Hand-over note, visit to a chromatography systems house

They lease preparative HPLC systems to laboratories and pay for every repair themselves. They want a benchtop X-Y fraction collector with two lift-out racks, 300 a year.

**Collecting**
- 120 rimless round-bottom glass tubes, 15 x 165 mm, sixty to a rack. Every tube must be reached.
- Flow up to 25 mL/min, at no more than 2 bar. Lines are 1/16 inch.
- No more than 0.5 mL between the point where a fraction is switched and the drop.
- On to the neighbouring tube within 0.4 s. Travel speed 200 mm/s, with 0.1 kg allowed for the liquid line and its drag.
- Flow goes to waste between peaks, during moves and whenever power is off.
- Acetonitrile, methanol and water with a little acid. Only inert plastics may touch the fraction. Spills will happen.

**Bench**
- At most 360 mm wide and 450 mm deep without plugs, under a shelf 450 mm above the bench.
- One person carries it: 10 kg at most, without tubes.
- 10 to 35 °C, 24 V from an outside adapter, 25 W.
- RS-232, and a contact for the peak signal.

**People**
- Users reach in while it runs, so nothing may push steadily with more than 40 N.
- A rack set down 3 mm off must find its own place, and must not seat the wrong way round.
- Whatever switches the flow will wear. A technician should change it in ten minutes without opening the electrical housing.

**Money**
They will pay about 3,000 euros, so it must cost us no more than 900 to build.

We have our own machine shop, sheet-metal and welding shop and printers, and regular suppliers for mouldings, castings, extrusions, springs, coatings and circuit boards.

## Design

**What has to move**

Sixty tubes go into five columns at 20 mm and twelve rows at 21.5 mm, so a rack is 101 x 276 mm. Two side by side, 2 mm apart, take 204 mm. Their tube centres cover 183 x 236.5 mm.

I could hold the outlet still and move the racks. But a 276 mm rack that travels 236.5 mm sweeps 512 mm, and I have 450. It would also shake open tubes. So the racks stand still and the outlet moves.

A bridge on a rail at each side would carry the outlet stiffly, but it costs a second rail and puts both where drips fall. The load is only the outlet and 0.1 kg of line, about 1.4 N together. I choose one arm that projects forward from a housing across the back and slides sideways, with the nozzle running along it.

Does one rail bear that? The arm ahead of the rail weighs about 0.31 kg at 163 mm, which gives 0.5 N m. Nozzle and line add 1.4 N x 0.305 m = 0.43 N m. Just under 1 N m over a 12 mm rail is a couple of some 80 N, and the long size 12 block is rated at 3.72 kN. The rail is 250 mm long for 190 mm of travel. It lies against a milled lip on an 8 mm aluminium beam, housed in grooves in two 8 mm side plates.

**The arm**

A milled channel would be stiff but mostly chips. I take a 6063 angle with a 5 mm floor and wall, and close it with a folded 1 mm aluminium cover. With a second moment of about 15,000 mm⁴, 1.4 N at 291 mm bends it by 1.4 x 291³ / (3 x 69,000 x 15,000) = 0.01 mm. A size 7 rail lies on the floor. The nozzle hangs outside the left face, its holder reaching in through a slot. It sits 24 mm ahead of its carriage's middle, which saves that much arm length.

**Two small drives**

The arm group is estimated at 0.8 kg, and 0.9 kg with the line. At 1.5 m/s² it needs 1.4 N plus wiper drag. A 42 mm stepper with a 20-tooth GT2 pulley moves 40 mm a turn. Its holding torque of 0.42 N m at a 6.37 mm radius gives 66 N, which would break the 40 N limit. I set the driver to 0.66 A, where the motor could take 1.7 A, so the peak is 26 N. The nozzle axis has a 35 mm stepper and 16 teeth: 0.18 N m at 5.09 mm is 35 N, and half current leaves 17 N.

The Y motor could stand still in the housing with a belt led round both axes. Riding on the arm it adds 0.17 kg, or 0.26 N when accelerating, so I let it ride at the arm's root.

Encoders would catch a lost step, but they work against the 900 euros. Two slotted optical switches give home, and steps are counted from there. Rubber bumpers stop each axis at both ends.

The X belt is tensioned by a spring behind a keyed idler slide. It has a rate of about 2.6 N/mm and is compressed 10 mm, so it gives 26 N, roughly half the peak force in each strand. The motor's shaft bears 28 N, so there is little room for more. The slide also goes 5 mm inward, which lets the endless belt pass over the pulley's flange. On Y the motor plate itself slides 2 mm either way, pulled back by a screw.

**Keeping the liquid where it belongs**

A three-way solenoid valve sends eluent to waste when it is off. Its head is PEEK and its diaphragm PTFE. It hangs outside the left side plate, where a leak stays away from the boards. Its plug lies in a slot in that plate, so fittings, two screws and the plug free it with the housing shut.

The line to the nozzle is 730 mm of PTFE with a 0.8 mm bore. That holds π x 0.4² x 730 = 0.37 mL. With water at 25 mL/min it loses about 0.3 bar. The line stands 4 mm out of an acetal guide sleeve, so drops touch PTFE only.

The line needs slack for both axes, and coiled tubing never hangs where one wants it. The X slack rolls behind a sheet fence, 14.8 mm ahead of the front panel and 12.8 mm behind the racks. The Y slack stands as a free arch above the arm. A drag chain would guide it better, but adds mass and cost.

**Racks meant to seat themselves**

Each rack has three stainless decks of 1.2 mm, held apart by turned posts. Coned feet drop into conical seats in the 10 mm base plate. A front foot's tip is 7.7 mm across and its seat's mouth 15.8 mm, so it catches from 4 mm aside and ends with about 0.23 mm of play. The rear feet have tips of 16.7 mm: they slide over the front seats, and a turned rack stays tilted instead of seating. Each seat drains through a 7 mm hole.

**How it is made**

A moulded housing needs a tool. At 30,000 euros over three years that is 33 euros a unit before any plastic, so panels and hood are 1.2 mm steel, laser-cut, folded where needed and powder-coated. Plates, carriages and small blocks are milled from 6061. Posts and rack feet are turned from 303, which machines well; the decks are 304, and the leaf springs that earth the racks hard-rolled 301. Rails, steppers, belts, pulleys, switches, valve, fittings and sockets are bought.

**Wiring and assembly**

The main board stands on the rear panel, with vent slots above and below it in place of a fan. A 12-way flat cable feeds the arm. It rolls at a radius of about 16 mm behind a steel guide that keeps it off belt and pulley.

The beam is built up first with motor, rail, carriage and belt. The side plates are screwed to it, and the frame stands on two dowels, one in a hole and one in a slot. Then come cable bracket, arm, Y motor, rear panel, valve, front panel with its fence, hood and line. Lifting the hood gives access to the Y tension screw.

**Check against the note**

Not yet in the model that follows: a spill tray. It holds up the release, and so do the vapour measurement and the points left open below.

- Reach: met. The nozzle passes the outer tubes by 3 mm or more on every side.
- Size: met without the spill tray, which must keep within 360 x 450 mm. Width is 323 mm over the valve's fitting and depth 409 mm over the earth terminal. The housing is 260 mm high; the line's arch cannot rise above about 400 mm, since 320 mm of line gives at most 160 mm over its ends.
- Mass: 8 to 9 kg by estimate without the tray, to be weighed with it. The limit of 10 kg leaves the tray 1 kg.
- Delay volume: about 0.43 mL as drawn, against 0.5: 0.37 in the line and 0.06 in the valve's chamber. A bore 0.05 mm over size makes it 0.48, so the tubing's tolerance and the valve's true volume must be settled with their suppliers.
- Flow and pressure: 0.3 bar in the line with water, some 0.8 bar with a methanol-water mixture at 10 °C, and a valve rated at 2 bar. To be tested with the valve in circuit.
- Next tube: the longest step, 23 mm between racks, takes 2 x √(0.023 / 1.5) = 0.25 s plus valve switching. To be tested, as are 200 mm/s and the line's drag.
- Push: met by the current limits, 26 N and 17 N.
- Waste without power, inert wetted parts, 24 V supply, RS-232 and peak contact: met. Waste between peaks and during moves rests on the control: to be tested.
- Rack seating: one way round is met. Self-centring is to be tried with empty and full racks: the 31° cones slide only while friction stays under tan 31° = 0.60, which dry steel on aluminium can reach. If a rack sticks, they must be steeper. Towards a seated neighbour a rack can only be 2 mm off, which the feet catch. At the rear two pins, 6 mm high, stop a rack that is pushed in too far. They stand 3.5 mm behind the deck: clear of a rack 3 mm off, and within the 4 mm that the feet catch. At 1 mm, a rack lowered 3 mm too far back would land on them.
- Spills: missed. They drain through the base onto the bench, where nothing catches them.
- Valve change with the housing shut: met. The ten minutes are to be tested.
- 25 W and 10 to 35 °C: to be tested.
- Cost: not costed. Open-loop steppers, folded steel and the stock angle serve it, but the parts list must be priced against the 900 euros.
- Repairs: not shown. The buyer has to tell us the yearly hours, and the life of valve, belts, flat cable and line be worked out from them.

The weak spots come from my own choices. A lost step goes unseen until the next homing, and a user who reaches in can cause one: stall detection, encoders or more frequent homing must be added. The arm's slot has no bellows, so vapour and splashes can enter. Both can burn: the boards are coated with parylene C, which these solvents do not dissolve, but their sockets stay bare, and the vapour round the power switch must be measured at 35 °C with all tubes full and a spill in the tray. If it could ignite, the switch must be a sealed one and the supply plug one that locks. The arch has no guide, and how both loops lie with coil set in the tubing needs a trial. The racks stand on anodising, and one that charges up as it fills could spark and light the solvent. So a stainless leaf spring touches each bottom deck, sunk into the earthed base because the deck lies flat on it. Pressed down 2 mm it gives about 1.5 N, and an empty rack weighs some 8 N. A user who is charged can still draw a spark when setting a rack down. We must ask the buyer whether users can be earthed at the bench; if not, a rack must first touch the earthed base through a dissipative part, which drains user and rack without a spark. Spills in the seats and spring slots drain through the base onto the bench. As they are flammable, a shallow tray under the base must catch them. How much it has to hold, if a lost step sends the flow beside the tubes, and how it is earthed past the rubber feet are to be worked out. A full rack's bottom deck sags about 2 mm when carried.

design.py (build123d, millimetres) builds the pieces and their assembly, and ends with product, the parts list, where each made piece names the folder of its shop programs. Its other words: bodies: what moves as one, the first standing still; joins: how the copies of a body hold; joints: a tree, each at 0 in the pose drawn; holds_by: the pair that keeps a setting, or hand, or load; stops: copies that meet at the end of a range; couples: gears, screws, belts and cables; cables: drawn only; order: each copy with the way it comes from, and how far; show: about six seconds of the product at work; in_place: wound, tied or threaded where it sits; yearly: how many are made in a year; spec: the ratings, loads, sizes and flows of such a product; drives: what moves each axis; tools: tool points with their payload; tolerances: datums, sizes and fits that matter, by piece. Part 1 of 3:

FILE: design.py
"""Two-rack X-Y fraction collector for preparative HPLC."""

import math
from collections import namedtuple

from build123d import *


# ---------------------------------------------------------------- shop sizes
SHEET, BEND_R = 1.2, 1.2  # steel and stainless sheet
BOARD_T = 1.6
PITCH = {2: 0.4, 3: 0.5, 4: 0.7}
CLEAR = {2: 2.4, 3: 3.4, 4: 4.5}
COUNTERBORE = {2: 4.2, 3: 6.2, 4: 8}
COUNTERSINK = 6.72  # ISO 10642 M3
STANDOFF_D, STANDOFF_L, STANDOFF_EDGE = 4.2, 8, 6  # clinch standoff M3, and the least distance from its middle to the sheet's edge
CLINCH_D, CLINCH_H, CLINCH_SHANK = 6.3, 1.5, 0.9
WELD_BUSH_D, WELD_BUSH_L, WELD_BUSH_THREAD = 5, 6, 4.5
BUMPER_D, BUMPER_H, BUMPER_STEM, BUMPER_STEM_L = 5, 3, 3, 4
BUMPER_HOLE_DEPTH = 4.5

# ---------------------------------------------------------------- base
BASE_W, BASE_D, BASE_T, BASE_CORNER, BASE_CHAMFER = 290, 400, 10, 1, 0.5
FOOT_H, FOOT_SEAT, FOOT_INSET, FOOT_THREAD, FOOT_DRILL = 10, 2.8, 45, 6.3, 7.7
BASE_TOP = FOOT_H + BASE_T
BASE_SINK = 4.5
DOWEL_D, DOWEL_L, DOWEL_HOLE_DEPTH = 4, 12, 7
DOWEL_PRESS, DOWEL_SLIP, DOWEL_DRILL, REAMER_ROOM = 3.98, 4.03, 3.8, 0.6
LEAD_IN = 0.5

# ---------------------------------------------------------------- racks and tubes
TUBE_D, TUBE_L, TUBE_WALL = 15, 165, 1
COLUMNS, ROWS, COLUMN_PITCH, ROW_PITCH = 5, 12, 20, 21.5
RACK_W, RACK_L, RACK_CORNER = 101, 276, 4
RACK_XS, RACK_Y = (-55, 48), 165
TUBE_HOLE, SEAT_HOLE = 15.6, 6
POST_D, LOWER_POST_L, UPPER_POST_L, POST_CHAMFER = 8, 47, 87, 0.4
POST_THREAD, STUD_L, STUD_RELIEF_D, STUD_RELIEF_L = 8, 8, 2.3, 1.5
POSTS = [(x, y) for y in (-131, 131) for x in (-30, 30)]
# Coned feet centre a rack from 4 mm aside. The rear ones are too wide for the front seats: they slide over them, and a rack seats one way round only
CONE_DS, CONE_H, CONE_RIM, CONE_SLOPE, CONE_SEAT_OVER = (14, 23), 2.3, 0.4, 31, 1.8
CONE_POSTS = (POSTS[:2], POSTS[2:])
DRAIN_D = 7  # each seat is anodised with the rest of the base, and drains through it
RACK_STOP_X, RACK_STOP_GAP = 45, 3.5  # two pins behind each bottom deck: clear of a rack 3 too far back, and within the 4 that its feet catch
# A leaf spring, sunk into the base, earths each rack. It lies between two columns of seat holes, so that none can catch on it
LEAF_X, LEAF_W, LEAF_T, LEAF_HOLE, LEAF_SINK, LEAF_SLOT_W = 10, 7, 0.3, 4, 3, 8
LEAF_BENDS = [(0, 0), (8, 0), (28, LEAF_SINK - LEAF_T), (31, LEAF_SINK - LEAF_T), (36, 1.5)]  # its underside, from the front end
LEAF_L = LEAF_BENDS[-1][0]
LIP_AHEAD, LIP_H, LIP_CORNER, LABEL_W, LABEL_H = 6, 10.5, 2.5, 45, 26
MIDDLE_DECK_Z = SHEET + LOWER_POST_L
TOP_DECK_Z = MIDDLE_DECK_Z + SHEET + UPPER_POST_L
TUBE_Z = SHEET - TUBE_D / 2 + math.sqrt(TUBE_D**2 - SEAT_HOLE**2) / 2
TUBES = [((c - (COLUMNS - 1) / 2) * COLUMN_PITCH, (r - (ROWS - 1) / 2) * ROW_PITCH) for c in range(COLUMNS) for r in range(ROWS)]

# ---------------------------------------------------------------- housing: y from the side plates' front edge, z from the base
CASE_Y, CASE_W, CASE_D, CASE_H = 333, 280, 62, 240
SIDE_T, SIDE_H = 8, 178
SIDE_X = (CASE_W - SIDE_T) / 2
INNER_X = CASE_W / 2 - SIDE_T
SIDE_SCREW_YS, SIDE_THREAD = (9, 53), 8
SIDE_DOWEL_Y, DOWEL_FLOAT = 31, 1  # the frame stands on two dowels: in a hole on the left, in a slot on the right
PANEL_W, PANEL_H, PANEL_CORNER, PANEL_SCREW_ZS, PANEL_THREAD = 279.4, 179.5, 0.5, (27.5, 144.5), 6
PANEL_SCREWS = [(x, z) for x in (-SIDE_X, SIDE_X) for z in PANEL_SCREW_ZS]
SEAM, HOOD_PLAY = 0.4, 0.3
HOOD_W, HOOD_D = CASE_W + 2 * (HOOD_PLAY + SHEET), CASE_D + 2 * SHEET
HOOD_FACE_H, HOOD_SKIRT_H = CASE_H - PANEL_H - SEAM, 82
HOOD_SCREW_YS, HOOD_SCREW_Z = (27, 47), 162.5
SLOT_LEFT, SLOT_RIGHT, SLOT_TOP, SLOT_CORNER = -86.5, 131.5, 222, 1
LAMP_X, LAMP_ZS, LAMP_HOLE = -126.5, (168, 157), 3.6

# rear panel
SUPPLY_AT, FUSE_AT, ROCKER_AT, SERIAL_AT, TRIGGER_AT = (108, 28), (108, 58), (108, 90), (76, 36), (76, 66)
ROUND_SOCKET_HOLE, ROUND_SOCKET_FLATS = 12.2, 11.2
ROCKER_CUT = (19.2, 13)
EARTH_AT, BASE_EARTH_AT, TOOTHED_T = (94, 10), (60, 40), 0.5
TAG_HOLE, TAG_RING, TAG_T, TAG_BEND, TAG_TAIL, TAG_W, TAG_EYE, TAG_ANGLE = 4.3, 7, 0.3, 5.5, 8.5, 3.5, 1.6, 45  # solder tag M4
SERIAL_CUT, SERIAL_SCREW_PITCH = (19.8, 10.4), 25  # D-sub 9
VENT_L, VENT_W, VENT_PITCH, VENT_COUNT, VENT_X, VENT_ZS = 12, 3, 8, 20, -42, (14, 118)

# ---------------------------------------------------------------- bought drive parts
Rail = namedtuple("Rail", "length width height waist pitch count hole head sink top gap block_w block_l steel_l along across thread deep")
X_RAIL = Rail(250, 12, 8, 10, 25, 10, 3.5, 6, 4.5, 13, 3, 27, 45.4, 32.4, 20, 20, 3, 3.5)  # miniature 12, long block
Y_RAIL = Rail(270, 7, 4.8, 5.8, 15, 18, 2.4, 4.2, 2.3, 8, 1.5, 17, 22.5, 13.5, 8, 12, 2, 2.5)  # miniature 7
Motor = namedtuple("Motor", "side length holes deep shaft front rear corner")
X_MOTOR = Motor(42.3, 40, 31, 4.5, 24, 8, 9, 4.5)  # NEMA 17
Y_MOTOR = Motor(35, 34, 26, 4, 22, 7, 8, 4)  # NEMA 14
PILOT_D, PILOT_H, PILOT_BORE, SHAFT_D, SHAFT_FLAT, SHAFT_FLAT_L = 22, 2, 22.1, 5, 2, 15
Pulley = namedtuple("Pulley", "teeth flange hub idler_flange")
X_PULLEY, Y_PULLEY = Pulley(20, 16, 7, 18), Pulley(16, 13, 6, 13)
PULLEY_FACE, PULLEY_FLANGE_T, SET_SCREW_L = 7, 1, 4
IDLER_W, IDLER_RING, SPACER_D, SPACER_L = 9, 5, 6, 5
BELT_PITCH, BELT_W, BELT_BACK, BELT_LAND = 2, 6, 0.376, 0.254  # GT2
BELT_TOOTH = [(0.216, 0.706), (0.481, 0.471), (0.68, 0)]
SENSOR_W, SENSOR_L, SENSOR_BASE, SENSOR_H, SENSOR_GAP, SENSOR_TOWER = 13.4, 14, 3, 11, 5, 6
SENSOR_HOLES = [(-4, 7.5), (4, 7.5)]  # from the light beam
CLAMP_L, CLAMP_W, CLAMP_T, CLAMP_SCREW_PITCH = 12.5, 17, 3, 12
CLAMP_CHANNEL_W, CLAMP_CHANNEL, CLAMP_GROOVE, CLAMP_GROOVE_L, CLAMP_TEETH = 8, 0.6, 1.5, 6.2, 6


def pitch_radius(pulley):
    return pulley.teeth * BELT_PITCH / (2 * math.pi)


def row(pitch, count):
    return [(k - (count - 1) / 2) * pitch for k in range(count)]


def grid(u, v, du, dv):
    return [(u + i * du / 2, v + j * dv / 2) for i in (-1, 1) for j in (-1, 1)]


# ---------------------------------------------------------------- X axis
X_RANGE = (-9, 181)
BEAM_Z, BEAM_T, BEAM_INSET, BEAM_LIP, HOUSED, HOUSED_PLAY = 138, 8, 0.5, 1, 1, 0.2
BEAM_L = 2 * (INNER_X + HOUSED)
BEAM_SCREW_YS, BEAM_THREAD = (17, 39), 6
X_RAIL_Y = 15
X_MOTOR_X, X_BELT_Y, X_BELT_Z, X_CENTRES, X_MOTOR_SINK = -110, 39.5, 150.5, 227, 4
X_IDLER_X = X_MOTOR_X + X_CENTRES
X_MOTOR_SCREWS = grid(X_MOTOR_X, X_BELT_Y, X_MOTOR.holes, X_MOTOR.holes)
LEAD_NOTCH_W, LEAD_NOTCH_D, NOTCH_R = 7.5, 12, 3
FLAT_W, FLAT_T, FLAT_CABLE_Y = 6.5, 0.12, 54.5  # high-flex flat cable, 12 ways at 0.5 pitch; only its ends are stiffened to the FH12 sockets' 0.3
FLAT_NOTCH_X, FLAT_NOTCH_W, FLAT_NOTCH_Y = 9, 14, 45
GRIP_L, GRIP_YS, GRIP_T, GRIP_SCREW_YS = 8, (-17, 6), 3, (-13.5, -6.5)  # its two clamps, from the cable's middle
GRIP_CHANNEL_W, GRIP_CHANNEL, GRIP_PAD_T = 7, 0.9, 1  # the cable squeezes the pad by a fifth
BEAM_GRIP_X, LINK_GRIP_X = -8, -19  # on the beam, and on the link board
GUIDE_XS, GUIDE_Y, GUIDE_H, GUIDE_RELIEF = (-128, -15), 50.2, 19, 0.5  # a fence between the cable and the belt
GUIDE_FOOT_X, GUIDE_FOOT_Y, GUIDE_SCREWS = -98, 36.5, [(-93, 41), (-20, 41)]
SLIDE_XS, SLIDE_YS, SLIDE_T, SLIDE_CORNER = (-49, 7), (-5.5, 17.5), 3, 2  # from the idler's axis
KEY_XS, KEY_W, KEY_H = (-22, 3.5), 5.3, 5
KEYWAY_W, KEYWAY_DEPTH, KEYWAY_RELIEF_W, KEYWAY_RELIEF_L, TAKE_UP = 5.6, 5.4, 3.2, 10, 2
SLIDE_LOCKS = [(-28, 12), (-6, 12)]
SLACKEN = 5  # the slide goes in so far; the belt needs 4.1 to pass over the motor pulley's flange
SPRING_D, SPRING_WIRE, SPRING_COILS, SPRING_FITTED, SPRING_FREE = 5, 0.8, 22, 28, 38
KEYWAY_XS = (KEY_XS[0] - SPRING_FITTED, KEY_XS[1] + TAKE_UP)
X_BUMPER_AT, X_SENSOR_AT = (23, 155.5), (19.5, 167)

# ---------------------------------------------------------------- arm: x from its left face, y as in the housing, z from its underside
ARM_X, ARM_Z = -76, 188
ARM_W, ARM_H, ARM_FRONT, ARM_TAIL, ARM_SEAM = 25, 32, -296, 48, 13
COVER_T, COVER_R, COVER_GAP = 1, 2, 0.3
COVER_LEFT_END, COVER_DEEP_FROM, COVER_RELIEF = 0.5, 5, 0.5
COVER_SCREWS = [(33.5, 7), (33.5, 19)]
ARM_SLOT_YS, ARM_SLOT_ZS = (-283, -8), (15, 21)
ANGLE_T, ANGLE_LEFT, ANGLE_H, ANGLE_STOCK_H = 5, 1.3, 28.5, 30
WALL_X = ARM_W - ANGLE_T
ROOT_SCREWS, ROOT_SINK = grid(10.5, 17.75, 10, 22.5), 2
CAP_T, CAP_RIM, CAP_RIM_L, CAP_PLAY = 3, 0.85, 1.5, 0.35
TONGUE_W, TONGUE_L, TONGUE_TOP, TONGUE_CORNER = 13, 15, 15.5, 1
CAP_SCREW_Y, CAP_SCREW_PITCH = -289, 7

# X carriage, from the arm's left face and the top of the block
BLOCK_TOP = BEAM_Z + X_RAIL.top
X_BLOCK_X = -15
CARRIAGE_FRONT, CARRIAGE_REAR = 1.5, 32.75  # the belt's back lies on the rear face
SOLE_T, SOLE_LEFT, TOE_LEFT, TOE_FRONT, CARRIAGE_R = 9, -30, -44, 14, 4
PILLAR_W, PILLAR_H, SHOULDER_H, PILLAR_THREAD = ARM_W - COVER_T, ARM_Z - BLOCK_TOP, 2, 6.5
DATUM_Y, DATUM_LEFT, DATUM_H = X_RAIL_Y + X_RAIL.block_w / 2, -31, 2.5  # the block's reference side
X_CLAMP_X, LUG_T = -6, CARRIAGE_REAR - DATUM_Y
FLANGE_WAY_H, FLANGE_WAY_R, PULLEY_WAY_D, IDLER_WAY_D = 5, 2.6, 2.25, 3.75
X_BLOCK_SCREWS = grid(X_BLOCK_X, X_RAIL_Y, X_RAIL.along, X_RAIL.across)
X_CLAMP_SCREWS = [(X_CLAMP_X, X_BELT_Z - BLOCK_TOP + z) for z in row(CLAMP_SCREW_PITCH, 2)]
LUG_H = CLAMP_W / 2 + BLOCK_TOP - X_BELT_Z
BRACKET_SCREWS, BRACKET_THREAD = [(-40.5, 28), (-16, 28)], 5.6
FLAG_XS, FLAG_H, BRACKET_R = (-42, -29), 11, 1.5
BRACKET_STEP_X, BRACKET_STEP_Y, BRACKET_FRONT = -26, 46, 35
BRACKET_FOOT_XS, BRACKET_FOOT_Y, BRACKET_NOTCH_Y = (-21, -9.5), 23.5, 29  # a second foot, between the block's screws
LINK_AT, LINK_W, LINK_D = (-1, 48), 46, 26
LINK_ROW = FLAT_CABLE_Y - LINK_AT[1]  # behind the arm's tail, open from above
LINK_HOLES = [(19, LINK_ROW)] + [(LINK_GRIP_X, LINK_ROW + y) for y in GRIP_SCREW_YS]
LINK_PLUGS = {"flat cable": (-4.5, LINK_ROW), "motor": (2, LINK_ROW), "home": (11, LINK_ROW)}
LINK_Z = BLOCK_TOP + SOLE_T + STANDOFF_L

# ---------------------------------------------------------------- Y axis
Y_RANGE, NOZZLE_Y = (-84, 160), -206
Y_RAIL_X, Y_RAIL_Y, RAIL_SEAT, RAIL_SEAT_W, RAIL_SEAT_RUN_OUT = 10.5, -144, 0.5, 9, 4.2
Y_MOTOR_Y, Y_BELT_Z, Y_CENTRES, Y_IDLER_SINK = 22, 23, 309, 2
Y_IDLER_Y = Y_MOTOR_Y - Y_CENTRES
PLATE_T, PLATE_FOOT, PLATE_FOOT_REAR, PLATE_CORNER, PLATE_HOLLOW = 7, -23, 30, 3, 7
JACK_X, JACK_Z, JACK_LUG, JACK_LUG_T, JACK_L = 4, -6, 8, 4.5, 10  # a screw in this lug draws the motor back, to 8.5 N a strand: 55 Hz when plucked
PLATE_SCREWS = grid(17.75, -12.5, 11.5, 11)
Y_MOTOR_SCREWS = grid(0, 0, Y_MOTOR.holes, Y_MOTOR.holes)
STOP_Y, STOP_L, STOP_LEFT, STOP_PLAY, FIN_WAY_W, FIN_WAY_Z = -3, 8, 1.5, 0.2, 5.2, 11.5
STOP_BUMPER_X, Y_SENSOR_Y = 4.5, 5
Y_BLOCK_TOP = ANGLE_T - RAIL_SEAT + Y_RAIL.top
SLED_XS, SLED_L, SLED_T, SLED_PAD_L, SLED_END_T, SLED_SINK = (-9, 8.5), 24, 5, 14, 4, 2
EAR_W, EAR_H, EAR_SCREW_PITCH, EAR_SCREW_Z, SLED_R = 5.5, 8, 19, 5.5, 1.6
FIN_W, FIN_L = 2, 18
NOZZLE_AHEAD = 24
Y_BLOCK_SCREWS = grid(0, 0, Y_RAIL.across, Y_RAIL.along)

# ---------------------------------------------------------------- nozzle and its holder
NOZZLE_X, NOZZLE_D, NOZZLE_L, NOZZLE_COLLAR_D, NOZZLE_COLLAR_L = -14, 4, 26, 6.5, 7
NOZZLE_BORE, NOZZLE_TIP_D, NOZZLE_TIP_L = 1.7, 2.6, 3
MICRO_D, MICRO_PITCH, MICRO_DRILL, MICRO_THREAD, MICRO_DEPTH = 3.5, 25.4 / 40, 2.9, 4.5, 5.5  # 6-40 UNF flat-bottom port for 1/16 inch tubing
MICRO_FERRULE_L, MICRO_NUT_L, MICRO_HEAD_D, MICRO_HEAD_L = 1.7, 6, 4.5, 3
HOLDER_Z, HOLDER_H, HOLDER_HOLE, HOLDER_R = 10, 10, 4.1, 3
NOSE_LEFT, NOSE_YS, BAR_XS, TAB_T = -6, (-5, 6), (7, 12), 4
THUMB_D, THUMB_L, THUMB_Z = 10, 6, 5
TAB_X = Y_RAIL_X + SLED_XS[0] - NOZZLE_X
HOLDER_SCREWS = [(NOZZLE_AHEAD + y, Y_BLOCK_TOP + EAR_SCREW_Z - HOLDER_Z) for y in row(EAR_SCREW_PITCH, 2)]

# ---------------------------------------------------------------- valve
VALVE_OUT, VALVE_Y, VALVE_Z = 15, 29, 143
VALVE_D, VALVE_HEAD_L, VALVE_L, VALVE_GROOVE_Z = 22, 14, 52, 24
VALVE_NECK_D, VALVE_NECK_L = 14, 2.5
PORT_D, PORT_PITCH, PORT_Z, PORT_FLOOR, ORIFICE = 6.35, 25.4 / 28, -8, 5, 1.6  # 1/4-28 UNF flat bottom
PORT_WAYS = [(-1, 0, 0), (0, -1, 0), (0, 1, 0)]  # common, to the nozzle, to waste
FITTING_THREAD_L, FITTING_HEAD_D, FITTING_HEAD_L = 10, 9.5, 8
FITTING_REACH = PORT_FLOOR + FITTING_THREAD_L + FITTING_HEAD_L
VALVE_BRACKET_T, VALVE_SCREW_PITCH, VALVE_THREAD = 6, 14, 4.5
VALVE_BRACKET_SCREW_YS, VALVE_BRACKET_THREAD, VALVE_BRACKET_SINK = (-5.5, 5.5), 8, 3.2
VALVE_SLOT_W, VALVE_SLOT_ZS = 8, (94, 114)  # the valve's plug lies in this slot
LEAD_WAY_W, LEAD_WAY_DEPTH, LEAD_WAY_Y, LEAD_WAY_Z = 10, 6, 12, 121  # a groove takes the socket's lead past the X motor
INLINE_T, INLINE_W, INLINE_L, INLINE_NOSE = 5, 7, 14, 4

# ---------------------------------------------------------------- lead clips and the liquid line
CLIP_W, CLIP_BORE, CLIP_WALL, CLIP_MOUTH = 8, 2, 1, 1.2
CLIP_AXIS = CLIP_WALL + CLIP_BORE / 2
HOME_CLIP_AT, VALVE_CLIP_AT = (5, 104), (LEAD_WAY_Y, 86)
LINE_D, LINE_R, LINE_Y, LINE_Z, LINE_PROUD = 1.6, 25, -9.5, VALVE_Z + PORT_Z, 4
LINE_LOOP_AT = (4, 125)  # centre of the X loop's bend
ANCHOR_T, ANCHOR_YS, ANCHOR_Z, ANCHOR_H, ANCHOR_SCREW_Y, ANCHOR_MOUTH = 7, (-10.5, 3.5), 15, 10, -7, 4  # y from the line
ANCHOR_SCREW = (LINE_Y + ANCHOR_SCREW_Y, ANCHOR_Z + ANCHOR_H / 2)
# The X loop lies between the front panel and a fence, which stands 13 behind the racks' decks and carries the loop's fixed anchor
FENCE_XS, FENCE_ZS, FENCE_OFF, FENCE_CORNER, FENCE_SWEEP = (-82, 76), (70, 150), 16, 4, 20
FENCE_STANDOFFS = [(-74, 78), (-74, 120), (68, 78)]  # clear of the loop, and under the X beam
FENCE_NUT_AT = (FENCE_XS[0] + ANCHOR_H / 2, LINE_Z - ANCHOR_SCREW_Y)

# ---------------------------------------------------------------- boards
MAIN_AT, MAIN_W, MAIN_H, BOARD_CORNER, BOARD_HOLE = (-15, 65), 120, 80, 2, 3.2
MAIN_HOLES = grid(0, 0, 110, 70)
MAIN_PLUGS = {"supply": (52, 19), "x motor": (-53, 19), "flat cable": (17, 32.5), "valve": (-53, 2), "x home": (-53, -10), "lamps": (-53, -22), "serial": (53, -21), "trigger": (53, -4)}
LAMP_BOARD = [(-4.5, -4), (6.5, -4), (6.5, 7), (31.5, 7), (31.5, 22), (-4.5, 22)]  # from the lower lamp, seen from the front
LAMP_BOARD_HOLES, LAMP_PLUG, LAMP_LEAD_PITCH, LAMP_LEAD_HOLE = [(18.5, 14.5), (27.5, 14.5)], (12, 16), 2.54, 0.9
LAMP_PROUD = 2.5  # from the panel's back to the lamp's flange

UP, DOWN, LEFT, RIGHT, FRONT, REAR = (0, 0, 1), (0, 0, -1), (-1, 0, 0), (1, 0, 0), (0, -1, 0), (0, 1, 0)
ON, UNDER = (Align.CENTER, Align.CENTER, Align.MIN), (Align.CENTER, Align.CENTER, Align.MAX)


# ================================================================ features
def facing(point, out):
    return Plane(point, z_dir=out).location


def between(us, vs, r=0, mode=Mode.ADD):
    """A rectangle in the open sketch, from edge to edge."""
    with Locations((sum(us) / 2, sum(vs) / 2)):
        if r:
            RectangleRounded(us[1] - us[0], vs[1] - vs[0], r, mode=mode)
        else:
            Rectangle(us[1] - us[0], vs[1] - vs[0], mode=mode)


def corners(sketch, *points):
    return [sketch.vertices().sort_by_distance(p)[0] for p in points]


def drill(places, out, d, depth):
    with Locations(*[facing(p, out) for p in places]):
        Cylinder(d / 2, depth, align=UNDER, mode=Mode.SUBTRACT)


def tap(places, out, m, length, through=False):
    """Tapped holes; a blind one is drilled three pitches deeper than its thread."""
    drill(places, out, m, length)
    if not through:
        drill(places, out, m - PITCH[m], length + 3 * PITCH[m])


def counterbore(places, out, m, sink, depth):
    drill(places, out, CLEAR[m], depth)
    drill(places, out, COUNTERBORE[m], sink)


def countersink(places, out, d, mouth, depth):
    drill(places, out, d, depth)
    with Locations(*[facing(p, out) for p in places]):
        Cone(d / 2, mouth / 2, (mouth - d) / 2, align=UNDER, mode=Mode.SUBTRACT)


def dowel_hole(places, out, d, depth):
    countersink(places, out, d, DOWEL_D + 2 * LEAD_IN, depth)
    drill(places, out, DOWEL_DRILL, depth + REAMER_ROOM)


def pilot_bore(place, out, depth):
    """It centres a motor, which enters from this side."""
    countersink([place], out, PILOT_BORE, PILOT_BORE + 2 * LEAD_IN, depth)


def micro_port(place):
    drill([place], UP, MICRO_D, MICRO_THREAD)
    drill([place], UP, MICRO_DRILL, MICRO_DEPTH)


def cone_height(d):
    return d / 2 * math.tan(math.radians(CONE_SLOPE))


def channel(width, legs, t, r):
    """The section of a folded U, its outer top at v = 0."""
    with BuildSketch() as section:
        between((-width / 2, width / 2), (-legs - width, 0), r + t)
        between((t - width / 2, width / 2 - t), (t - legs - width, -t), r, Mode.SUBTRACT)
        between((-width, width), (-legs, 0), mode=Mode.INTERSECT)
    return section.sketch


def bend(u, v, su, sv):
    """The section of a right-angle bend whose outer corner lies at (u, v), its legs running toward su and sv."""
    outer = BEND_R + SHEET
    with BuildSketch() as section:
        with Locations((u + su * outer, v + sv * outer)):
            Circle(outer)
            Circle(BEND_R, mode=Mode.SUBTRACT)
        between(sorted((u, u + su * outer)), sorted((v, v + sv * outer)), mode=Mode.INTERSECT)
    return section.sketch


# ================================================================ base and housing
FEET = grid(0, BASE_D / 2, BASE_W - 2 * FOOT_INSET, BASE_D - 2 * FOOT_INSET)
CONE_SEATS = {d + CONE_SEAT_OVER: [(rack + x, RACK_Y + y) for rack in RACK_XS for x, y in posts] for d, posts in zip(CONE_DS, CONE_POSTS)}
LEAVES = [(rack + LEAF_X, RACK_Y - LEAF_L / 2) for rack in RACK_XS]
DRAINS = [seat for seats in CONE_SEATS.values() for seat in seats] + [(x, y + LEAF_L) for x, y in LEAVES]
RACK_STOPS = [(rack + x, RACK_Y + RACK_L / 2 + RACK_STOP_GAP + DOWEL_D / 2) for rack in RACK_XS for x in (-RACK_STOP_X, RACK_STOP_X)]
BASE_EARTH = (BASE_EARTH_AT[0], CASE_Y + BASE_EARTH_AT[1])
SIDE_SCREWS = [(x, CASE_Y + y) for x in (-SIDE_X, SIDE_X) for y in SIDE_SCREW_YS]
SIDE_DOWELS = [(x, CASE_Y + SIDE_DOWEL_Y) for x in (-SIDE_X, SIDE_X)]


def make_base_plate():
    with BuildPart() as base:
        with BuildSketch():
            between((-BASE_W / 2, BASE_W / 2), (0, BASE_D), BASE_CORNER)
        extrude(amount=-BASE_T)
        chamfer(base.faces().filter_by(Plane.XY).edges(), BASE_CHAMFER)
        for mouth, seats in CONE_SEATS.items():
            with Locations(*seats):
                Cone(0, mouth / 2, cone_height(mouth), align=UNDER, mode=Mode.SUBTRACT)
        drill([(x, y, 0) for x, y in DRAINS], UP, DRAIN_D, BASE_T)
        with BuildSketch():  # slots of the racks' earth springs
            with Locations(*[(x, y + LEAF_L / 2) for x, y in LEAVES]):
                SlotCenterToCenter(LEAF_L, LEAF_SLOT_W, rotation=90)
        extrude(amount=-LEAF_SINK, mode=Mode.SUBTRACT)
        tap([(x, y + LEAF_HOLE, -LEAF_SINK) for x, y in LEAVES], UP, 3, BASE_T - LEAF_SINK, through=True)
        dowel_hole([(x, y, 0) for x, y in SIDE_DOWELS + RACK_STOPS], UP, DOWEL_PRESS, DOWEL_L / 2)
        counterbore([(x, y, -BASE_T) for x, y in SIDE_SCREWS], DOWN, 4, BASE_SINK, BASE_T)
        for places, out in (([(x, y, -BASE_T) for x, y in FEET], DOWN), ([(*BASE_EARTH, 0)], UP)):
            drill(places, out, 4, FOOT_THREAD)
            drill(places, out, 4 - PITCH[4], FOOT_DRILL)
    return base.part


def side_plate(inward):
    """What both side plates share; inward is the x direction of the inner face."""
    inner, outer, way_in, way_out = inward * SIDE_T / 2, -inward * SIDE_T / 2, (inward, 0, 0), (-inward, 0, 0)
    with BuildPart() as plate:
        Box(SIDE_T, CASE_D, SIDE_H, align=(Align.CENTER, Align.MIN, Align.MIN))
        with Locations((inner, CASE_D / 2, BEAM_Z - BEAM_T / 2)):  # the X beam is housed here
            Box(2 * HOUSED, CASE_D, BEAM_T + HOUSED_PLAY, mode=Mode.SUBTRACT)
        countersink([(outer, y, BEAM_Z - BEAM_T / 2) for y in BEAM_SCREW_YS], way_out, CLEAR[3], COUNTERSINK, SIDE_T)
        tap([(inner, y, HOOD_SCREW_Z) for y in HOOD_SCREW_YS], way_in, 3, SIDE_T, through=True)
        drill([(inner, *X_BUMPER_AT)], way_in, BUMPER_STEM, BUMPER_HOLE_DEPTH)
        tap([(0, 0, z) for z in PANEL_SCREW_ZS], FRONT, 3, PANEL_THREAD)
        tap([(0, CASE_D, z) for z in PANEL_SCREW_ZS], REAR, 3, PANEL_THREAD)
        tap([(0, y, 0) for y in SIDE_SCREW_YS], DOWN, 4, SIDE_THREAD)
    return plate.part


X_SENSOR_SCREWS = [(X_SENSOR_AT[0] + u, X_SENSOR_AT[1] + v) for u, v in SENSOR_HOLES]
VALVE_BRACKET_SCREWS = [(VALVE_Y + y, VALVE_Z + VALVE_BRACKET_T / 2) for y in VALVE_BRACKET_SCREW_YS]
SENSOR_THREAD = 4


def make_left_side_plate():
    inner = SIDE_T / 2
    with BuildPart() as plate:
        add(side_plate(1))
        tap([(inner, y, z) for y, z in X_SENSOR_SCREWS], RIGHT, 2, SENSOR_THREAD)
        counterbore([(inner, y, z) for y, z in VALVE_BRACKET_SCREWS], RIGHT, 3, VALVE_BRACKET_SINK, SIDE_T)
        dowel_hole([(0, SIDE_DOWEL_Y, 0)], DOWN, DOWEL_SLIP, DOWEL_HOLE_DEPTH)
        with BuildSketch(Plane.YZ.offset(inner)):
            with Locations((VALVE_Y, sum(VALVE_SLOT_ZS) / 2)):
                SlotCenterToCenter(VALVE_SLOT_ZS[1] - VALVE_SLOT_ZS[0], VALVE_SLOT_W, rotation=90)
        extrude(amount=-SIDE_T, mode=Mode.SUBTRACT)
        chamfer(plate.faces().sort_by(Axis.X)[0].inner_wires().sort_by(SortBy.LENGTH)[-1].edges(), LEAD_IN)
        with BuildSketch(Plane.YZ.offset(inner)):
            with Locations(((LEAD_WAY_Y + VALVE_Y) / 2, LEAD_WAY_Z)):
                SlotCenterToCenter(VALVE_Y - LEAD_WAY_Y, LEAD_WAY_W)
        extrude(amount=-LEAD_WAY_DEPTH, mode=Mode.SUBTRACT)
    return plate.part


def make_right_side_plate():
    with BuildPart() as plate:
        add(side_plate(-1))
        with BuildSketch():
            with Locations((0, SIDE_DOWEL_Y)):
                SlotCenterToCenter(DOWEL_FLOAT, DOWEL_SLIP)
        extrude(amount=DOWEL_HOLE_DEPTH, mode=Mode.SUBTRACT)
        chamfer(plate.faces().sort_by(Axis.Z)[0].inner_wires().sort_by(SortBy.LENGTH)[-1].edges(), LEAD_IN)
    return plate.part


def panel_outline():
    with BuildSketch() as outline:
        between((-PANEL_W / 2, PANEL_W / 2), (SEAM, PANEL_H), PANEL_CORNER)
        with Locations(*PANEL_SCREWS):
            Circle(CLEAR[3] / 2, mode=Mode.SUBTRACT)
    return outline.sketch


LAMP_BUSHES = [(LAMP_X + u, LAMP_ZS[1] + v) for u, v in LAMP_BOARD_HOLES]
MAIN_STANDOFFS = [(MAIN_AT[0] + u, MAIN_AT[1] + v) for u, v in MAIN_HOLES]


def make_front_panel():
    with BuildPart() as panel:
        with BuildSketch():
            add(panel_outline())
            with Locations(*[(LAMP_X, z) for z in LAMP_ZS]):
                Circle(LAMP_HOLE / 2, mode=Mode.SUBTRACT)
            with Locations(*FENCE_STANDOFFS):
                Circle(CLEAR[3] / 2, mode=Mode.SUBTRACT)
        extrude(amount=SHEET)
    return panel.part


def make_line_fence():
    """It keeps the line's X loop out of the racks, whatever set the tubing has from its coil. Open above, below and at both ends."""
    (left, right), (low, high) = FENCE_XS, FENCE_ZS
    with BuildPart() as fence:
        with BuildSketch() as outline:
            between(FENCE_XS, FENCE_ZS)
            fillet(corners(outline, (left, low), (left, high), (right, low)), FENCE_CORNER)
            fillet(corners(outline, (right, high)), FENCE_SWEEP)  # the line passes round this corner
            with Locations(*FENCE_STANDOFFS, FENCE_NUT_AT):
                Circle(STANDOFF_D / 2, mode=Mode.SUBTRACT)
        extrude(amount=SHEET)
    return fence.part


def make_rear_panel():
    with BuildSketch() as keyed_hole:
        Circle(ROUND_SOCKET_HOLE / 2)
        Rectangle(ROUND_SOCKET_HOLE, ROUND_SOCKET_FLATS, mode=Mode.INTERSECT)
    with BuildPart() as panel:
        with BuildSketch():
            add(panel_outline())
            with Locations(*MAIN_STANDOFFS):
                Circle(STANDOFF_D / 2, mode=Mode.SUBTRACT)
            with Locations(SUPPLY_AT, FUSE_AT):
                add(keyed_hole.sketch, mode=Mode.SUBTRACT)
            with Locations(TRIGGER_AT):
                Circle(ROUND_SOCKET_HOLE / 2, mode=Mode.SUBTRACT)
            with Locations(EARTH_AT):
                Circle(CLEAR[4] / 2, mode=Mode.SUBTRACT)
            with Locations(ROCKER_AT):
                Rectangle(*ROCKER_CUT, mode=Mode.SUBTRACT)
            with Locations(SERIAL_AT):
                RectangleRounded(*SERIAL_CUT, 2, rotation=90, mode=Mode.SUBTRACT)
                with GridLocations(0, SERIAL_SCREW_PITCH, 1, 2):
                    Circle(BOARD_HOLE / 2, mode=Mode.SUBTRACT)
            with Locations(*[(VENT_X, z) for z in VENT_ZS]), GridLocations(VENT_PITCH, 0, VENT_COUNT, 1):
                SlotOverall(VENT_L, VENT_W, rotation=90, mode=Mode.SUBTRACT)
        extrude(amount=SHEET)
    return panel.part


HOOD_FACE_W = HOOD_W - 2 * SHEET - SEAM


def make_hood():
    # The four corner seams are TIG-welded and ground before coating, and carry the leg beside the slot; drawn open
    outer = BEND_R + SHEET
    with BuildPart() as hood:
        extrude(Plane.XZ * channel(HOOD_W, outer, SHEET, BEND_R), HOOD_D / 2 - outer, both=True)
        extrude(Plane.YZ * channel(HOOD_D, outer, SHEET, BEND_R), HOOD_W / 2 - outer, both=True)
        with BuildSketch(Plane.YZ.offset(-HOOD_W / 2), Plane.YZ.offset(HOOD_W / 2 - SHEET)):  # skirts
            between((-HOOD_D / 2, HOOD_D / 2), (-HOOD_SKIRT_H, -outer))
            with Locations(*[(y - CASE_D / 2, HOOD_SCREW_Z - CASE_H) for y in HOOD_SCREW_YS]):
                Circle(CLEAR[3] / 2, mode=Mode.SUBTRACT)
        extrude(amount=SHEET, dir=RIGHT)
        with BuildSketch(Plane.XZ.offset(HOOD_D / 2 - SHEET), Plane.XZ.offset(-HOOD_D / 2)):  # front and back
            between((-HOOD_FACE_W / 2, HOOD_FACE_W / 2), (-HOOD_FACE_H, -outer))
        extrude(amount=SHEET, dir=FRONT)
        with BuildSketch(Plane.XZ):  # the arm's slot, open downward
            between((SLOT_LEFT, SLOT_RIGHT), (-HOOD_SKIRT_H, SLOT_TOP - CASE_H), SLOT_CORNER)
        extrude(amount=HOOD_D, mode=Mode.SUBTRACT)
    return hood.part


def make_valve_bracket():
    with BuildPart() as bracket:
        with BuildSketch():
            Circle(VALVE_D / 2)
            between((0, VALVE_OUT), (-VALVE_D / 2, VALVE_D / 2))
        extrude(amount=VALVE_BRACKET_T)
        countersink([(x, 0, VALVE_BRACKET_T) for x in row(VALVE_SCREW_PITCH, 2)], UP, CLEAR[3], COUNTERSINK, VALVE_BRACKET_T)
        tap([(VALVE_OUT, y, VALVE_BRACKET_T / 2) for y in VALVE_BRACKET_SCREW_YS], RIGHT, 3, VALVE_BRACKET_THREAD)
    return bracket.part


# ================================================================ X axis
X_RAIL_SCREWS = [(x, X_RAIL_Y) for x in row(X_RAIL.pitch, X_RAIL.count)]
SLIDE_LOCK_SCREWS = [(X_IDLER_X + x, X_BELT_Y + y) for x, y in SLIDE_LOCKS]
BEAM_GRIP_SCREWS = [(BEAM_GRIP_X, FLAT_CABLE_Y + y) for y in GRIP_SCREW_YS]
BEAM_TAPS = X_RAIL_SCREWS + SLIDE_LOCK_SCREWS + BEAM_GRIP_SCREWS + GUIDE_SCREWS


def make_x_beam():
    left, key_from, key_to = -BEAM_L / 2, X_IDLER_X + KEYWAY_XS[0], X_IDLER_X + KEYWAY_XS[1]
    with BuildPart() as beam:
        with BuildSketch():
            between((left, -left), (BEAM_INSET, CASE_D - BEAM_INSET))
            between((left - LEAD_NOTCH_W, left + LEAD_NOTCH_W), (-LEAD_NOTCH_D, LEAD_NOTCH_D), NOTCH_R, Mode.SUBTRACT)
            between((FLAT_NOTCH_X - FLAT_NOTCH_W / 2, FLAT_NOTCH_X + FLAT_NOTCH_W / 2), (FLAT_NOTCH_Y, 2 * CASE_D), NOTCH_R, Mode.SUBTRACT)
        extrude(amount=-BEAM_T)
        with BuildSketch():  # the rail lies against this lip
            between((-X_RAIL.length / 2, X_RAIL.length / 2), (BEAM_INSET, X_RAIL_Y - X_RAIL.width / 2))
        extrude(amount=BEAM_LIP)
        with BuildSketch():  # keyway of the idler slide; the cross slot gives its spring a flat seat
            with Locations(((key_from + key_to) / 2, X_BELT_Y)):
                SlotOverall(key_to - key_from, KEYWAY_W)
            between((key_from, key_from + KEYWAY_W), (X_BELT_Y - KEYWAY_W / 2, X_BELT_Y + KEYWAY_W / 2))
            with Locations((key_from + KEYWAY_RELIEF_W / 2, X_BELT_Y)):
                SlotOverall(KEYWAY_RELIEF_L, KEYWAY_RELIEF_W, rotation=90)
        extrude(amount=-KEYWAY_DEPTH, mode=Mode.SUBTRACT)
        pilot_bore((X_MOTOR_X, X_BELT_Y, -BEAM_T), DOWN, BEAM_T)
        counterbore([(x, y, 0) for x, y in X_MOTOR_SCREWS], UP, 3, X_MOTOR_SINK, BEAM_T)
        tap([(x, y, 0) for x, y in BEAM_TAPS], UP, 3, BEAM_T, through=True)
        tap([(left, y, -BEAM_T / 2) for y in BEAM_SCREW_YS], LEFT, 3, BEAM_THREAD)
        tap([(-left, y, -BEAM_T / 2) for y in BEAM_SCREW_YS], RIGHT, 3, BEAM_THREAD)
    return beam.part


def make_idler_slide():
    with BuildPart() as slide:
        with BuildSketch():
            between(SLIDE_XS, SLIDE_YS, SLIDE_CORNER)
            with Locations(*[(x + (SLACKEN - TAKE_UP) / 2, y) for x, y in SLIDE_LOCKS]):
                SlotCenterToCenter(SLACKEN + TAKE_UP, CLEAR[3], mode=Mode.SUBTRACT)
        extrude(amount=SLIDE_T)
        with BuildSketch():  # key: round at the idler, square where the spring presses
            with Locations((sum(KEY_XS) / 2, 0)):
                SlotOverall(KEY_XS[1] - KEY_XS[0], KEY_W)
            between((KEY_XS[0], 0), (-KEY_W / 2, KEY_W / 2))
        extrude(amount=-KEY_H)
        tap([(0, 0, SLIDE_T)], UP, 3, SLIDE_T + KEY_H, through=True)
    return slide.part


def make_tension_spring():
    # A coil of 26 N as fitted, half the drive's peak force in each strand and just under the 28 N that the motor's shaft bears.
    # With the slide right in it gives 38 N, and is 3 short of solid; drawn as its envelope
    with BuildPart() as spring:
        Cylinder(SPRING_D / 2, SPRING_FITTED, align=ON)
        Cylinder(SPRING_D / 2 - SPRING_WIRE, SPRING_FITTED, align=ON, mode=Mode.SUBTRACT)
    return spring.part


def make_idler_spacer():
    with BuildPart() as spacer:
        Cylinder(SPACER_D / 2, SPACER_L, align=ON)
        chamfer(spacer.edges().filter_by(GeomType.CIRCLE).sort_by(Axis.Z)[-1], (SPACER_D - IDLER_RING) / 2)  # bears on the inner ring only
        drill([(0, 0, SPACER_L)], UP, BOARD_HOLE, SPACER_L)
    return spacer.part


def make_belt_clamp():
    with BuildPart() as groove:  # takes one GT2 tooth
        with BuildSketch():
            SlotCenterToCenter(CLAMP_GROOVE_L, CLAMP_GROOVE, rotation=90)
            split(bisect_by=Plane.YZ)
        revolve(axis=Axis.Y)
    with BuildPart() as clamp:
        Box(CLAMP_L, CLAMP_W, CLAMP_T, align=ON)
        Box(CLAMP_L, CLAMP_CHANNEL_W, CLAMP_CHANNEL, align=ON, mode=Mode.SUBTRACT)
        with Locations((0, 0, CLAMP_CHANNEL)), GridLocations(BELT_PITCH, 0, CLAMP_TEETH, 1):
            add(groove.part, mode=Mode.SUBTRACT)
        drill([(0, y, CLAMP_T) for y in row(CLAMP_SCREW_PITCH, 2)], UP, CLEAR[2], CLAMP_T)
    return clamp.part


def make_cable_clamp():
    """Its origin lies under the middle of the flat cable."""
    with BuildPart() as clamp:
        with BuildSketch():
            between((-GRIP_L / 2, GRIP_L / 2), GRIP_YS)
        extrude(amount=GRIP_T)
        Box(GRIP_L, GRIP_CHANNEL_W, GRIP_CHANNEL, align=ON, mode=Mode.SUBTRACT)
        drill([(0, y, GRIP_T) for y in GRIP_SCREW_YS], UP, CLEAR[3], GRIP_T)
    return clamp.part


def guide_foot_outline():
    with BuildSketch() as outline:
        between((GUIDE_FOOT_X, GUIDE_XS[1]), (GUIDE_FOOT_Y, GUIDE_Y - BEND_R - SHEET))
        fillet(outline.vertices().group_by(Axis.Y)[0], BRACKET_R)
        with Locations(*GUIDE_SCREWS):
            Circle(CLEAR[3] / 2, mode=Mode.SUBTRACT)
    return outline.sketch


def guide_fence_outline():
    """Above the bend; its left end stands free beside the pulley."""
    with BuildSketch() as outline:
        between(GUIDE_XS, (BEND_R + SHEET + GUIDE_RELIEF, GUIDE_H))
        fillet(outline.vertices() - corners(outline, (GUIDE_XS[1], 0)), BRACKET_R)
        between((GUIDE_FOOT_X, GUIDE_XS[1]), (BEND_R + SHEET, GUIDE_H / 2))
    return outline.sketch


def make_cable_guide():
    with BuildPart() as guide:
        extrude(guide_foot_outline(), SHEET)
        extrude(Plane.YZ.offset(GUIDE_FOOT_X) * bend(GUIDE_Y, 0, -1, 1), GUIDE_XS[1] - GUIDE_FOOT_X, dir=RIGHT)
        extrude(Plane.XZ.offset(-GUIDE_Y) * guide_fence_outline(), SHEET, dir=FRONT)
    return guide.part


def make_x_carriage():
    lug = (X_CLAMP_X - CLAMP_L / 2, X_CLAMP_X + CLAMP_L / 2)
    with BuildPart() as carriage:
        with BuildSketch() as sole:  # the toe meets the left bumper, the pillar the right one
            between((SOLE_LEFT, PILLAR_W), (CARRIAGE_FRONT, CARRIAGE_REAR))
            between((TOE_LEFT, 0), (TOE_FRONT, CARRIAGE_REAR))
            fillet(corners(sole, (SOLE_LEFT, TOE_FRONT), (SOLE_LEFT, CARRIAGE_FRONT)), CARRIAGE_R)
        extrude(amount=SOLE_T)
        with BuildSketch():
            between((0, PILLAR_W), (CARRIAGE_FRONT, CARRIAGE_REAR))
        extrude(amount=PILLAR_H)
        with BuildSketch(Plane.XY.offset(PILLAR_H)):  # this shoulder squares the arm to the carriage
            between((0, ANGLE_LEFT), (CARRIAGE_FRONT, CARRIAGE_REAR))
        extrude(amount=SHOULDER_H)
        with BuildSketch():  # this one, pushed against the block's reference side, squares the carriage to the rail
            between((DATUM_LEFT, lug[1]), (DATUM_Y, CARRIAGE_REAR))
        extrude(amount=-DATUM_H)
        with BuildSketch():  # lug for the belt clamp
            between(lug, (DATUM_Y, CARRIAGE_REAR))
        extrude(amount=-LUG_H)
        for xs, depth in (((2 * TOE_LEFT, lug[0]), PULLEY_WAY_D), ((lug[1], 2 * PILLAR_W), IDLER_WAY_D)):  # the wheels' flanges pass here
            with BuildSketch(Plane.XZ.offset(-CARRIAGE_REAR)):
                between(xs, (-LUG_H, FLANGE_WAY_H), FLANGE_WAY_R)
            extrude(amount=depth, mode=Mode.SUBTRACT)
        drill([(x, y, SOLE_T) for x, y in X_BLOCK_SCREWS], UP, CLEAR[3], SOLE_T)
        tap([(x, y, SOLE_T) for x, y in BRACKET_SCREWS], UP, 3, BRACKET_THREAD)
        tap([(x, y, PILLAR_H) for x, y in ROOT_SCREWS], UP, 3, PILLAR_THREAD)
        tap([(0, y, PILLAR_H + z) for y, z in PLATE_SCREWS], LEFT, 3, PILLAR_THREAD)
        lower, upper = [(x, CARRIAGE_REAR, z) for x, z in X_CLAMP_SCREWS]
        tap([lower], REAR, 2, LUG_T, through=True)
        tap([upper], REAR, 2, SENSOR_THREAD)
    return carriage.part


LINK_STANDOFFS = [(LINK_AT[0] + u, LINK_AT[1] + v) for u, v in LINK_HOLES]
FLAG_Y = X_SENSOR_AT[0] - SHEET / 2


def cable_bracket_outline():
    start, left, right, rear = FLAG_Y + BEND_R + SHEET, BRACKET_STEP_X, LINK_STANDOFFS[0][0] + STANDOFF_EDGE, LINK_AT[1] + LINK_D / 2
    foot = [(BRACKET_FOOT_XS[0], BRACKET_NOTCH_Y), (BRACKET_FOOT_XS[0], BRACKET_FOOT_Y), (BRACKET_FOOT_XS[1], BRACKET_FOOT_Y), (BRACKET_FOOT_XS[1], BRACKET_FRONT)]
    points = [(FLAG_XS[0], start), (FLAG_XS[1], start), (FLAG_XS[1], BRACKET_NOTCH_Y), *foot, (right, BRACKET_FRONT), (right, rear), (left, rear), (left, BRACKET_STEP_Y),
              (TOE_LEFT, BRACKET_STEP_Y), (TOE_LEFT, start + BRACKET_R * 2)]
    with BuildSketch() as outline:
        Polygon(*points, align=None)
        fillet(corners(outline, *points[2:]), BRACKET_R)
        with Locations(*BRACKET_SCREWS):
            Circle(CLEAR[3] / 2, mode=Mode.SUBTRACT)
        with Locations(*LINK_STANDOFFS):
            Circle(STANDOFF_D / 2, mode=Mode.SUBTRACT)
    return outline.sketch


def make_cable_bracket():
    with BuildPart() as bracket:
        extrude(cable_bracket_outline(), SHEET)
        with BuildSketch(Plane.YZ.offset(FLAG_XS[0])):  # flag of the X home switch
            add(bend(FLAG_Y, 0, 1, 1))
            between((FLAG_Y, FLAG_Y + SHEET), (BEND_R + SHEET, FLAG_H))
        extrude(amount=FLAG_XS[1] - FLAG_XS[0])
    return bracket.part


# ================================================================ arm and Y axis
Y_RAIL_SCREWS = [(Y_RAIL_X, Y_RAIL_Y + y) for y in row(Y_RAIL.pitch, Y_RAIL.count)]
Y_SENSOR_SCREWS = [(Y_RAIL_X + u, Y_SENSOR_Y + v) for u, v in SENSOR_HOLES]
CAP_SCREWS = [(x, CAP_SCREW_Y - ARM_FRONT, ANGLE_T) for x in row(CAP_SCREW_PITCH, 2)]
UNDER_SCREWS = [(ARM_W / 2 + x, CAP_SCREW_Y) for x, _, _ in CAP_SCREWS] + [(Y_RAIL_X, STOP_Y)]
WALL_SCREWS = COVER_SCREWS + [ANCHOR_SCREW]


def make_arm_beam():
    shoulder, reach, rebate = Y_RAIL_X + Y_RAIL.width / 2, Y_RAIL.length / 2 + RAIL_SEAT_RUN_OUT, ARM_W - COVER_T
    with BuildPart() as beam:
        with BuildSketch(Plane.XZ.offset(-ARM_TAIL)):
            between((ANGLE_LEFT, ARM_W), (0, ANGLE_T))
            between((WALL_X, ARM_W), (0, ANGLE_H))
        extrude(amount=ARM_TAIL - ARM_FRONT)
        with BuildSketch(Plane.YZ.offset(rebate)):  # the cover lies flush in this rebate
            between((ARM_FRONT, ARM_TAIL), (ARM_SEAM, ANGLE_H))
            between((COVER_DEEP_FROM - COVER_GAP, ARM_TAIL), (0, ANGLE_H))
        extrude(amount=COVER_T, mode=Mode.SUBTRACT)
        with BuildSketch(Plane.XY.offset(ANGLE_T)):  # rail seat
            between((shoulder - RAIL_SEAT_W, shoulder), (Y_RAIL_Y - reach, Y_RAIL_Y + reach), RAIL_SEAT_RUN_OUT)
        extrude(amount=-RAIL_SEAT, mode=Mode.SUBTRACT)
        counterbore([(rebate, Y_IDLER_Y, Y_BELT_Z)], RIGHT, 3, Y_IDLER_SINK, ANGLE_T - COVER_T)
        tap([(x, y, ANGLE_T) for x, y in Y_RAIL_SCREWS + Y_SENSOR_SCREWS], UP, 2, ANGLE_T, through=True)
        counterbore([(x, y, ANGLE_T) for x, y in ROOT_SCREWS], UP, 3, ROOT_SINK, ANGLE_T)
        drill([(x, y, ANGLE_T) for x, y in UNDER_SCREWS], UP, CLEAR[3], ANGLE_T)
        tap([(rebate, y, z) for y, z in WALL_SCREWS], RIGHT, 3, ANGLE_T - COVER_T, through=True)
    return beam.part

def make_arm_cover():
    with BuildPart() as cover:
        with BuildSketch(Plane.XZ.offset(-ARM_TAIL)):
            with Locations((ARM_W / 2, ARM_H)):
                add(channel(ARM_W, ARM_H, COVER_T, COVER_R))
        extrude(amount=ARM_TAIL - ARM_FRONT)
        with BuildSketch(Plane.YZ.offset(ARM_W)):  # the right leg ends at the seam
            between((ARM_FRONT - ARM_H, COVER_DEEP_FROM), (-ARM_H, ARM_SEAM + COVER_GAP))
        extrude(amount=-COVER_T, mode=Mode.SUBTRACT)
        with BuildSketch():  # the left leg ends before the motor plate
            between((0, COVER_R + COVER_T + COVER_RELIEF), (COVER_LEFT_END, ARM_TAIL))
        extrude(amount=ARM_H, mode=Mode.SUBTRACT)
        with BuildSketch(Plane.YZ):  # the nozzle holder runs in this slot
            between(ARM_SLOT_YS, ARM_SLOT_ZS, SLOT_CORNER)
        extrude(amount=COVER_T, mode=Mode.SUBTRACT)
        drill([(ARM_W, y, z) for y, z in WALL_SCREWS], RIGHT, CLEAR[3], COVER_T)
    return cover.part


def make_arm_cap():
    """Its origin lies on the arm's front end, amid the lower edge."""
    half, r, centre = ARM_W / 2 + CAP_PLAY, COVER_R + COVER_T + CAP_PLAY, Y_RAIL_X - ARM_W / 2
    with BuildPart() as cap:
        with BuildSketch(Plane.XZ.offset(-CAP_RIM_L)) as outline:
            between((-half - CAP_RIM, half + CAP_RIM), (0, ARM_H + CAP_PLAY + CAP_RIM))
            fillet(outline.vertices().group_by(Axis.Y)[-1], r + CAP_RIM)
        extrude(amount=CAP_RIM_L + CAP_T)
        with BuildSketch(Plane.XZ):  # the rim holds the cover's front end
            between((-half, half), (-ARM_H, ARM_H + CAP_PLAY), r)
        extrude(amount=-CAP_RIM_L, mode=Mode.SUBTRACT)
        with BuildSketch(Plane.XZ):
            between((-TONGUE_W / 2, TONGUE_W / 2), (ANGLE_T, TONGUE_TOP), TONGUE_CORNER)
        extrude(amount=-TONGUE_L)
        tap(CAP_SCREWS, DOWN, 3, TONGUE_TOP - ANGLE_T, through=True)
        drill([(centre, TONGUE_L, Y_BLOCK_TOP)], REAR, BUMPER_STEM, BUMPER_HOLE_DEPTH)
    return cap.part


def make_y_stop():
    """Its origin lies where its screw enters."""
    high = TONGUE_TOP - ANGLE_T
    with BuildPart() as stop:
        with BuildSketch():
            between((STOP_LEFT - Y_RAIL_X, WALL_X - STOP_PLAY - Y_RAIL_X), (-STOP_L / 2, STOP_L / 2))
        extrude(amount=high)
        with Locations((0, 0, FIN_WAY_Z - ANGLE_T)):
            Box(FIN_WAY_W, STOP_L, high, align=ON, mode=Mode.SUBTRACT)
        tap([(0, 0, 0)], DOWN, 3, high, through=True)
        drill([(STOP_BUMPER_X - Y_RAIL_X, -STOP_L / 2, Y_BLOCK_TOP - ANGLE_T)], FRONT, BUMPER_STEM, BUMPER_HOLE_DEPTH)
    return stop.part


PLATE_SLOTS = [(y - Y_MOTOR_Y, z - Y_BELT_Z) for y, z in PLATE_SCREWS]
JACK_HOLE = (Y_MOTOR.side / 2, JACK_Z - Y_BELT_Z, PLATE_T + JACK_X)


def make_y_motor_plate():
    """Drawn flat, about the motor's axis, the motor underneath. It slides on the pillar to tension the belt."""
    half, foot, rear, step = Y_MOTOR.side / 2, PLATE_FOOT - Y_BELT_Z, PLATE_FOOT_REAR - Y_MOTOR_Y, JACK_HOLE[1] - JACK_LUG / 2
    with BuildPart() as plate:
        with BuildSketch() as outline:
            Polygon((-half, half), (-half, foot), (rear, foot), (rear, step), (half, step), (half, half), align=None)
            fillet(outline.vertices() - corners(outline, (rear, step), (half, step)), PLATE_CORNER)
            fillet(corners(outline, (rear, step)), PLATE_HOLLOW)
            with Locations(*PLATE_SLOTS):
                SlotCenterToCenter(2 * TAKE_UP, CLEAR[3], mode=Mode.SUBTRACT)
        extrude(amount=PLATE_T)
        with BuildSketch(Plane.XY.offset(PLATE_T)):  # the lug reaches behind the pillar
            between((half - JACK_LUG_T, half), (step, step + JACK_LUG))
        extrude(amount=JACK_LUG)
        pilot_bore((0, 0, 0), DOWN, PLATE_T)
        countersink([(u, v, PLATE_T) for u, v in Y_MOTOR_SCREWS], UP, CLEAR[3], COUNTERSINK, PLATE_T)
        tap([JACK_HOLE], RIGHT, 3, JACK_LUG_T, through=True)
    return plate.part


def make_y_carriage():
    ear, half, pad = SLED_XS[0] + EAR_W, SLED_L / 2, SLED_PAD_L / 2
    with BuildPart() as carriage:
        with BuildSketch() as outline:
            between(SLED_XS, (-half, half))
            between((-FIN_W / 2, FIN_W / 2), (0, half + FIN_L))  # flag of the Y home switch
            fillet(corners(outline, (-FIN_W / 2, half), (FIN_W / 2, half)), SLED_R)
        extrude(amount=EAR_H)
        with Locations((0, 0, SLED_T)):  # the belt lies on this pad, between the holder's two ears
            Box(2 * SLED_L, SLED_PAD_L, EAR_H, align=ON, mode=Mode.SUBTRACT)
        with BuildSketch(Plane.XY.offset(SLED_T)):
            between((ear, SLED_L), (-SLED_L, 2 * SLED_L))
        extrude(amount=EAR_H, mode=Mode.SUBTRACT)
        with BuildSketch(Plane.XY.offset(SLED_END_T)):
            between((ear, SLED_L), (pad, 2 * SLED_L), SLED_R)
            between((ear, SLED_L), (-SLED_L, -pad), SLED_R)
        extrude(amount=EAR_H, mode=Mode.SUBTRACT)
        counterbore([(x, y, SLED_T) for x, y in Y_BLOCK_SCREWS], UP, 2, SLED_SINK, SLED_T)
        tap([(x, 0, SLED_T) for x in row(CLAMP_SCREW_PITCH, 2)], UP, 2, SLED_T, through=True)
        tap([(SLED_XS[0], y, EAR_SCREW_Z) for y in row(EAR_SCREW_PITCH, 2)], LEFT, 2, EAR_W, through=True)
    return carriage.part


def make_nozzle_holder():
    """Its origin lies on the nozzle's axis."""
    tab = (NOZZLE_AHEAD - SLED_L / 2, NOZZLE_AHEAD + SLED_L / 2)
    with BuildPart() as holder:
        with BuildSketch() as outline:
            between((NOSE_LEFT, BAR_XS[1]), NOSE_YS)
            between(BAR_XS, (0, tab[1]))
            fillet(corners(outline, (BAR_XS[0], NOSE_YS[1]), (NOSE_LEFT, NOSE_YS[0]), (NOSE_LEFT, NOSE_YS[1])), HOLDER_R)
        extrude(amount=HOLDER_H)
        with BuildSketch(Plane.XY.offset(HOLDER_H)):  # this tab reaches through the arm's slot
            between((BAR_XS[0], TAB_X), (0, tab[1]))
            between((BAR_XS[1], 2 * TAB_X), (-SLED_L, tab[0]), HOLDER_R, Mode.SUBTRACT)
        extrude(amount=-TAB_T)
        drill([(0, 0, HOLDER_H)], UP, HOLDER_HOLE, HOLDER_H)
        tap([(NOSE_LEFT, 0, THUMB_Z)], LEFT, 3, -NOSE_LEFT, through=True)
        drill([(BAR_XS[0], y, z) for y, z in HOLDER_SCREWS], LEFT, CLEAR[2], TAB_X - BAR_XS[0])
    return holder.part
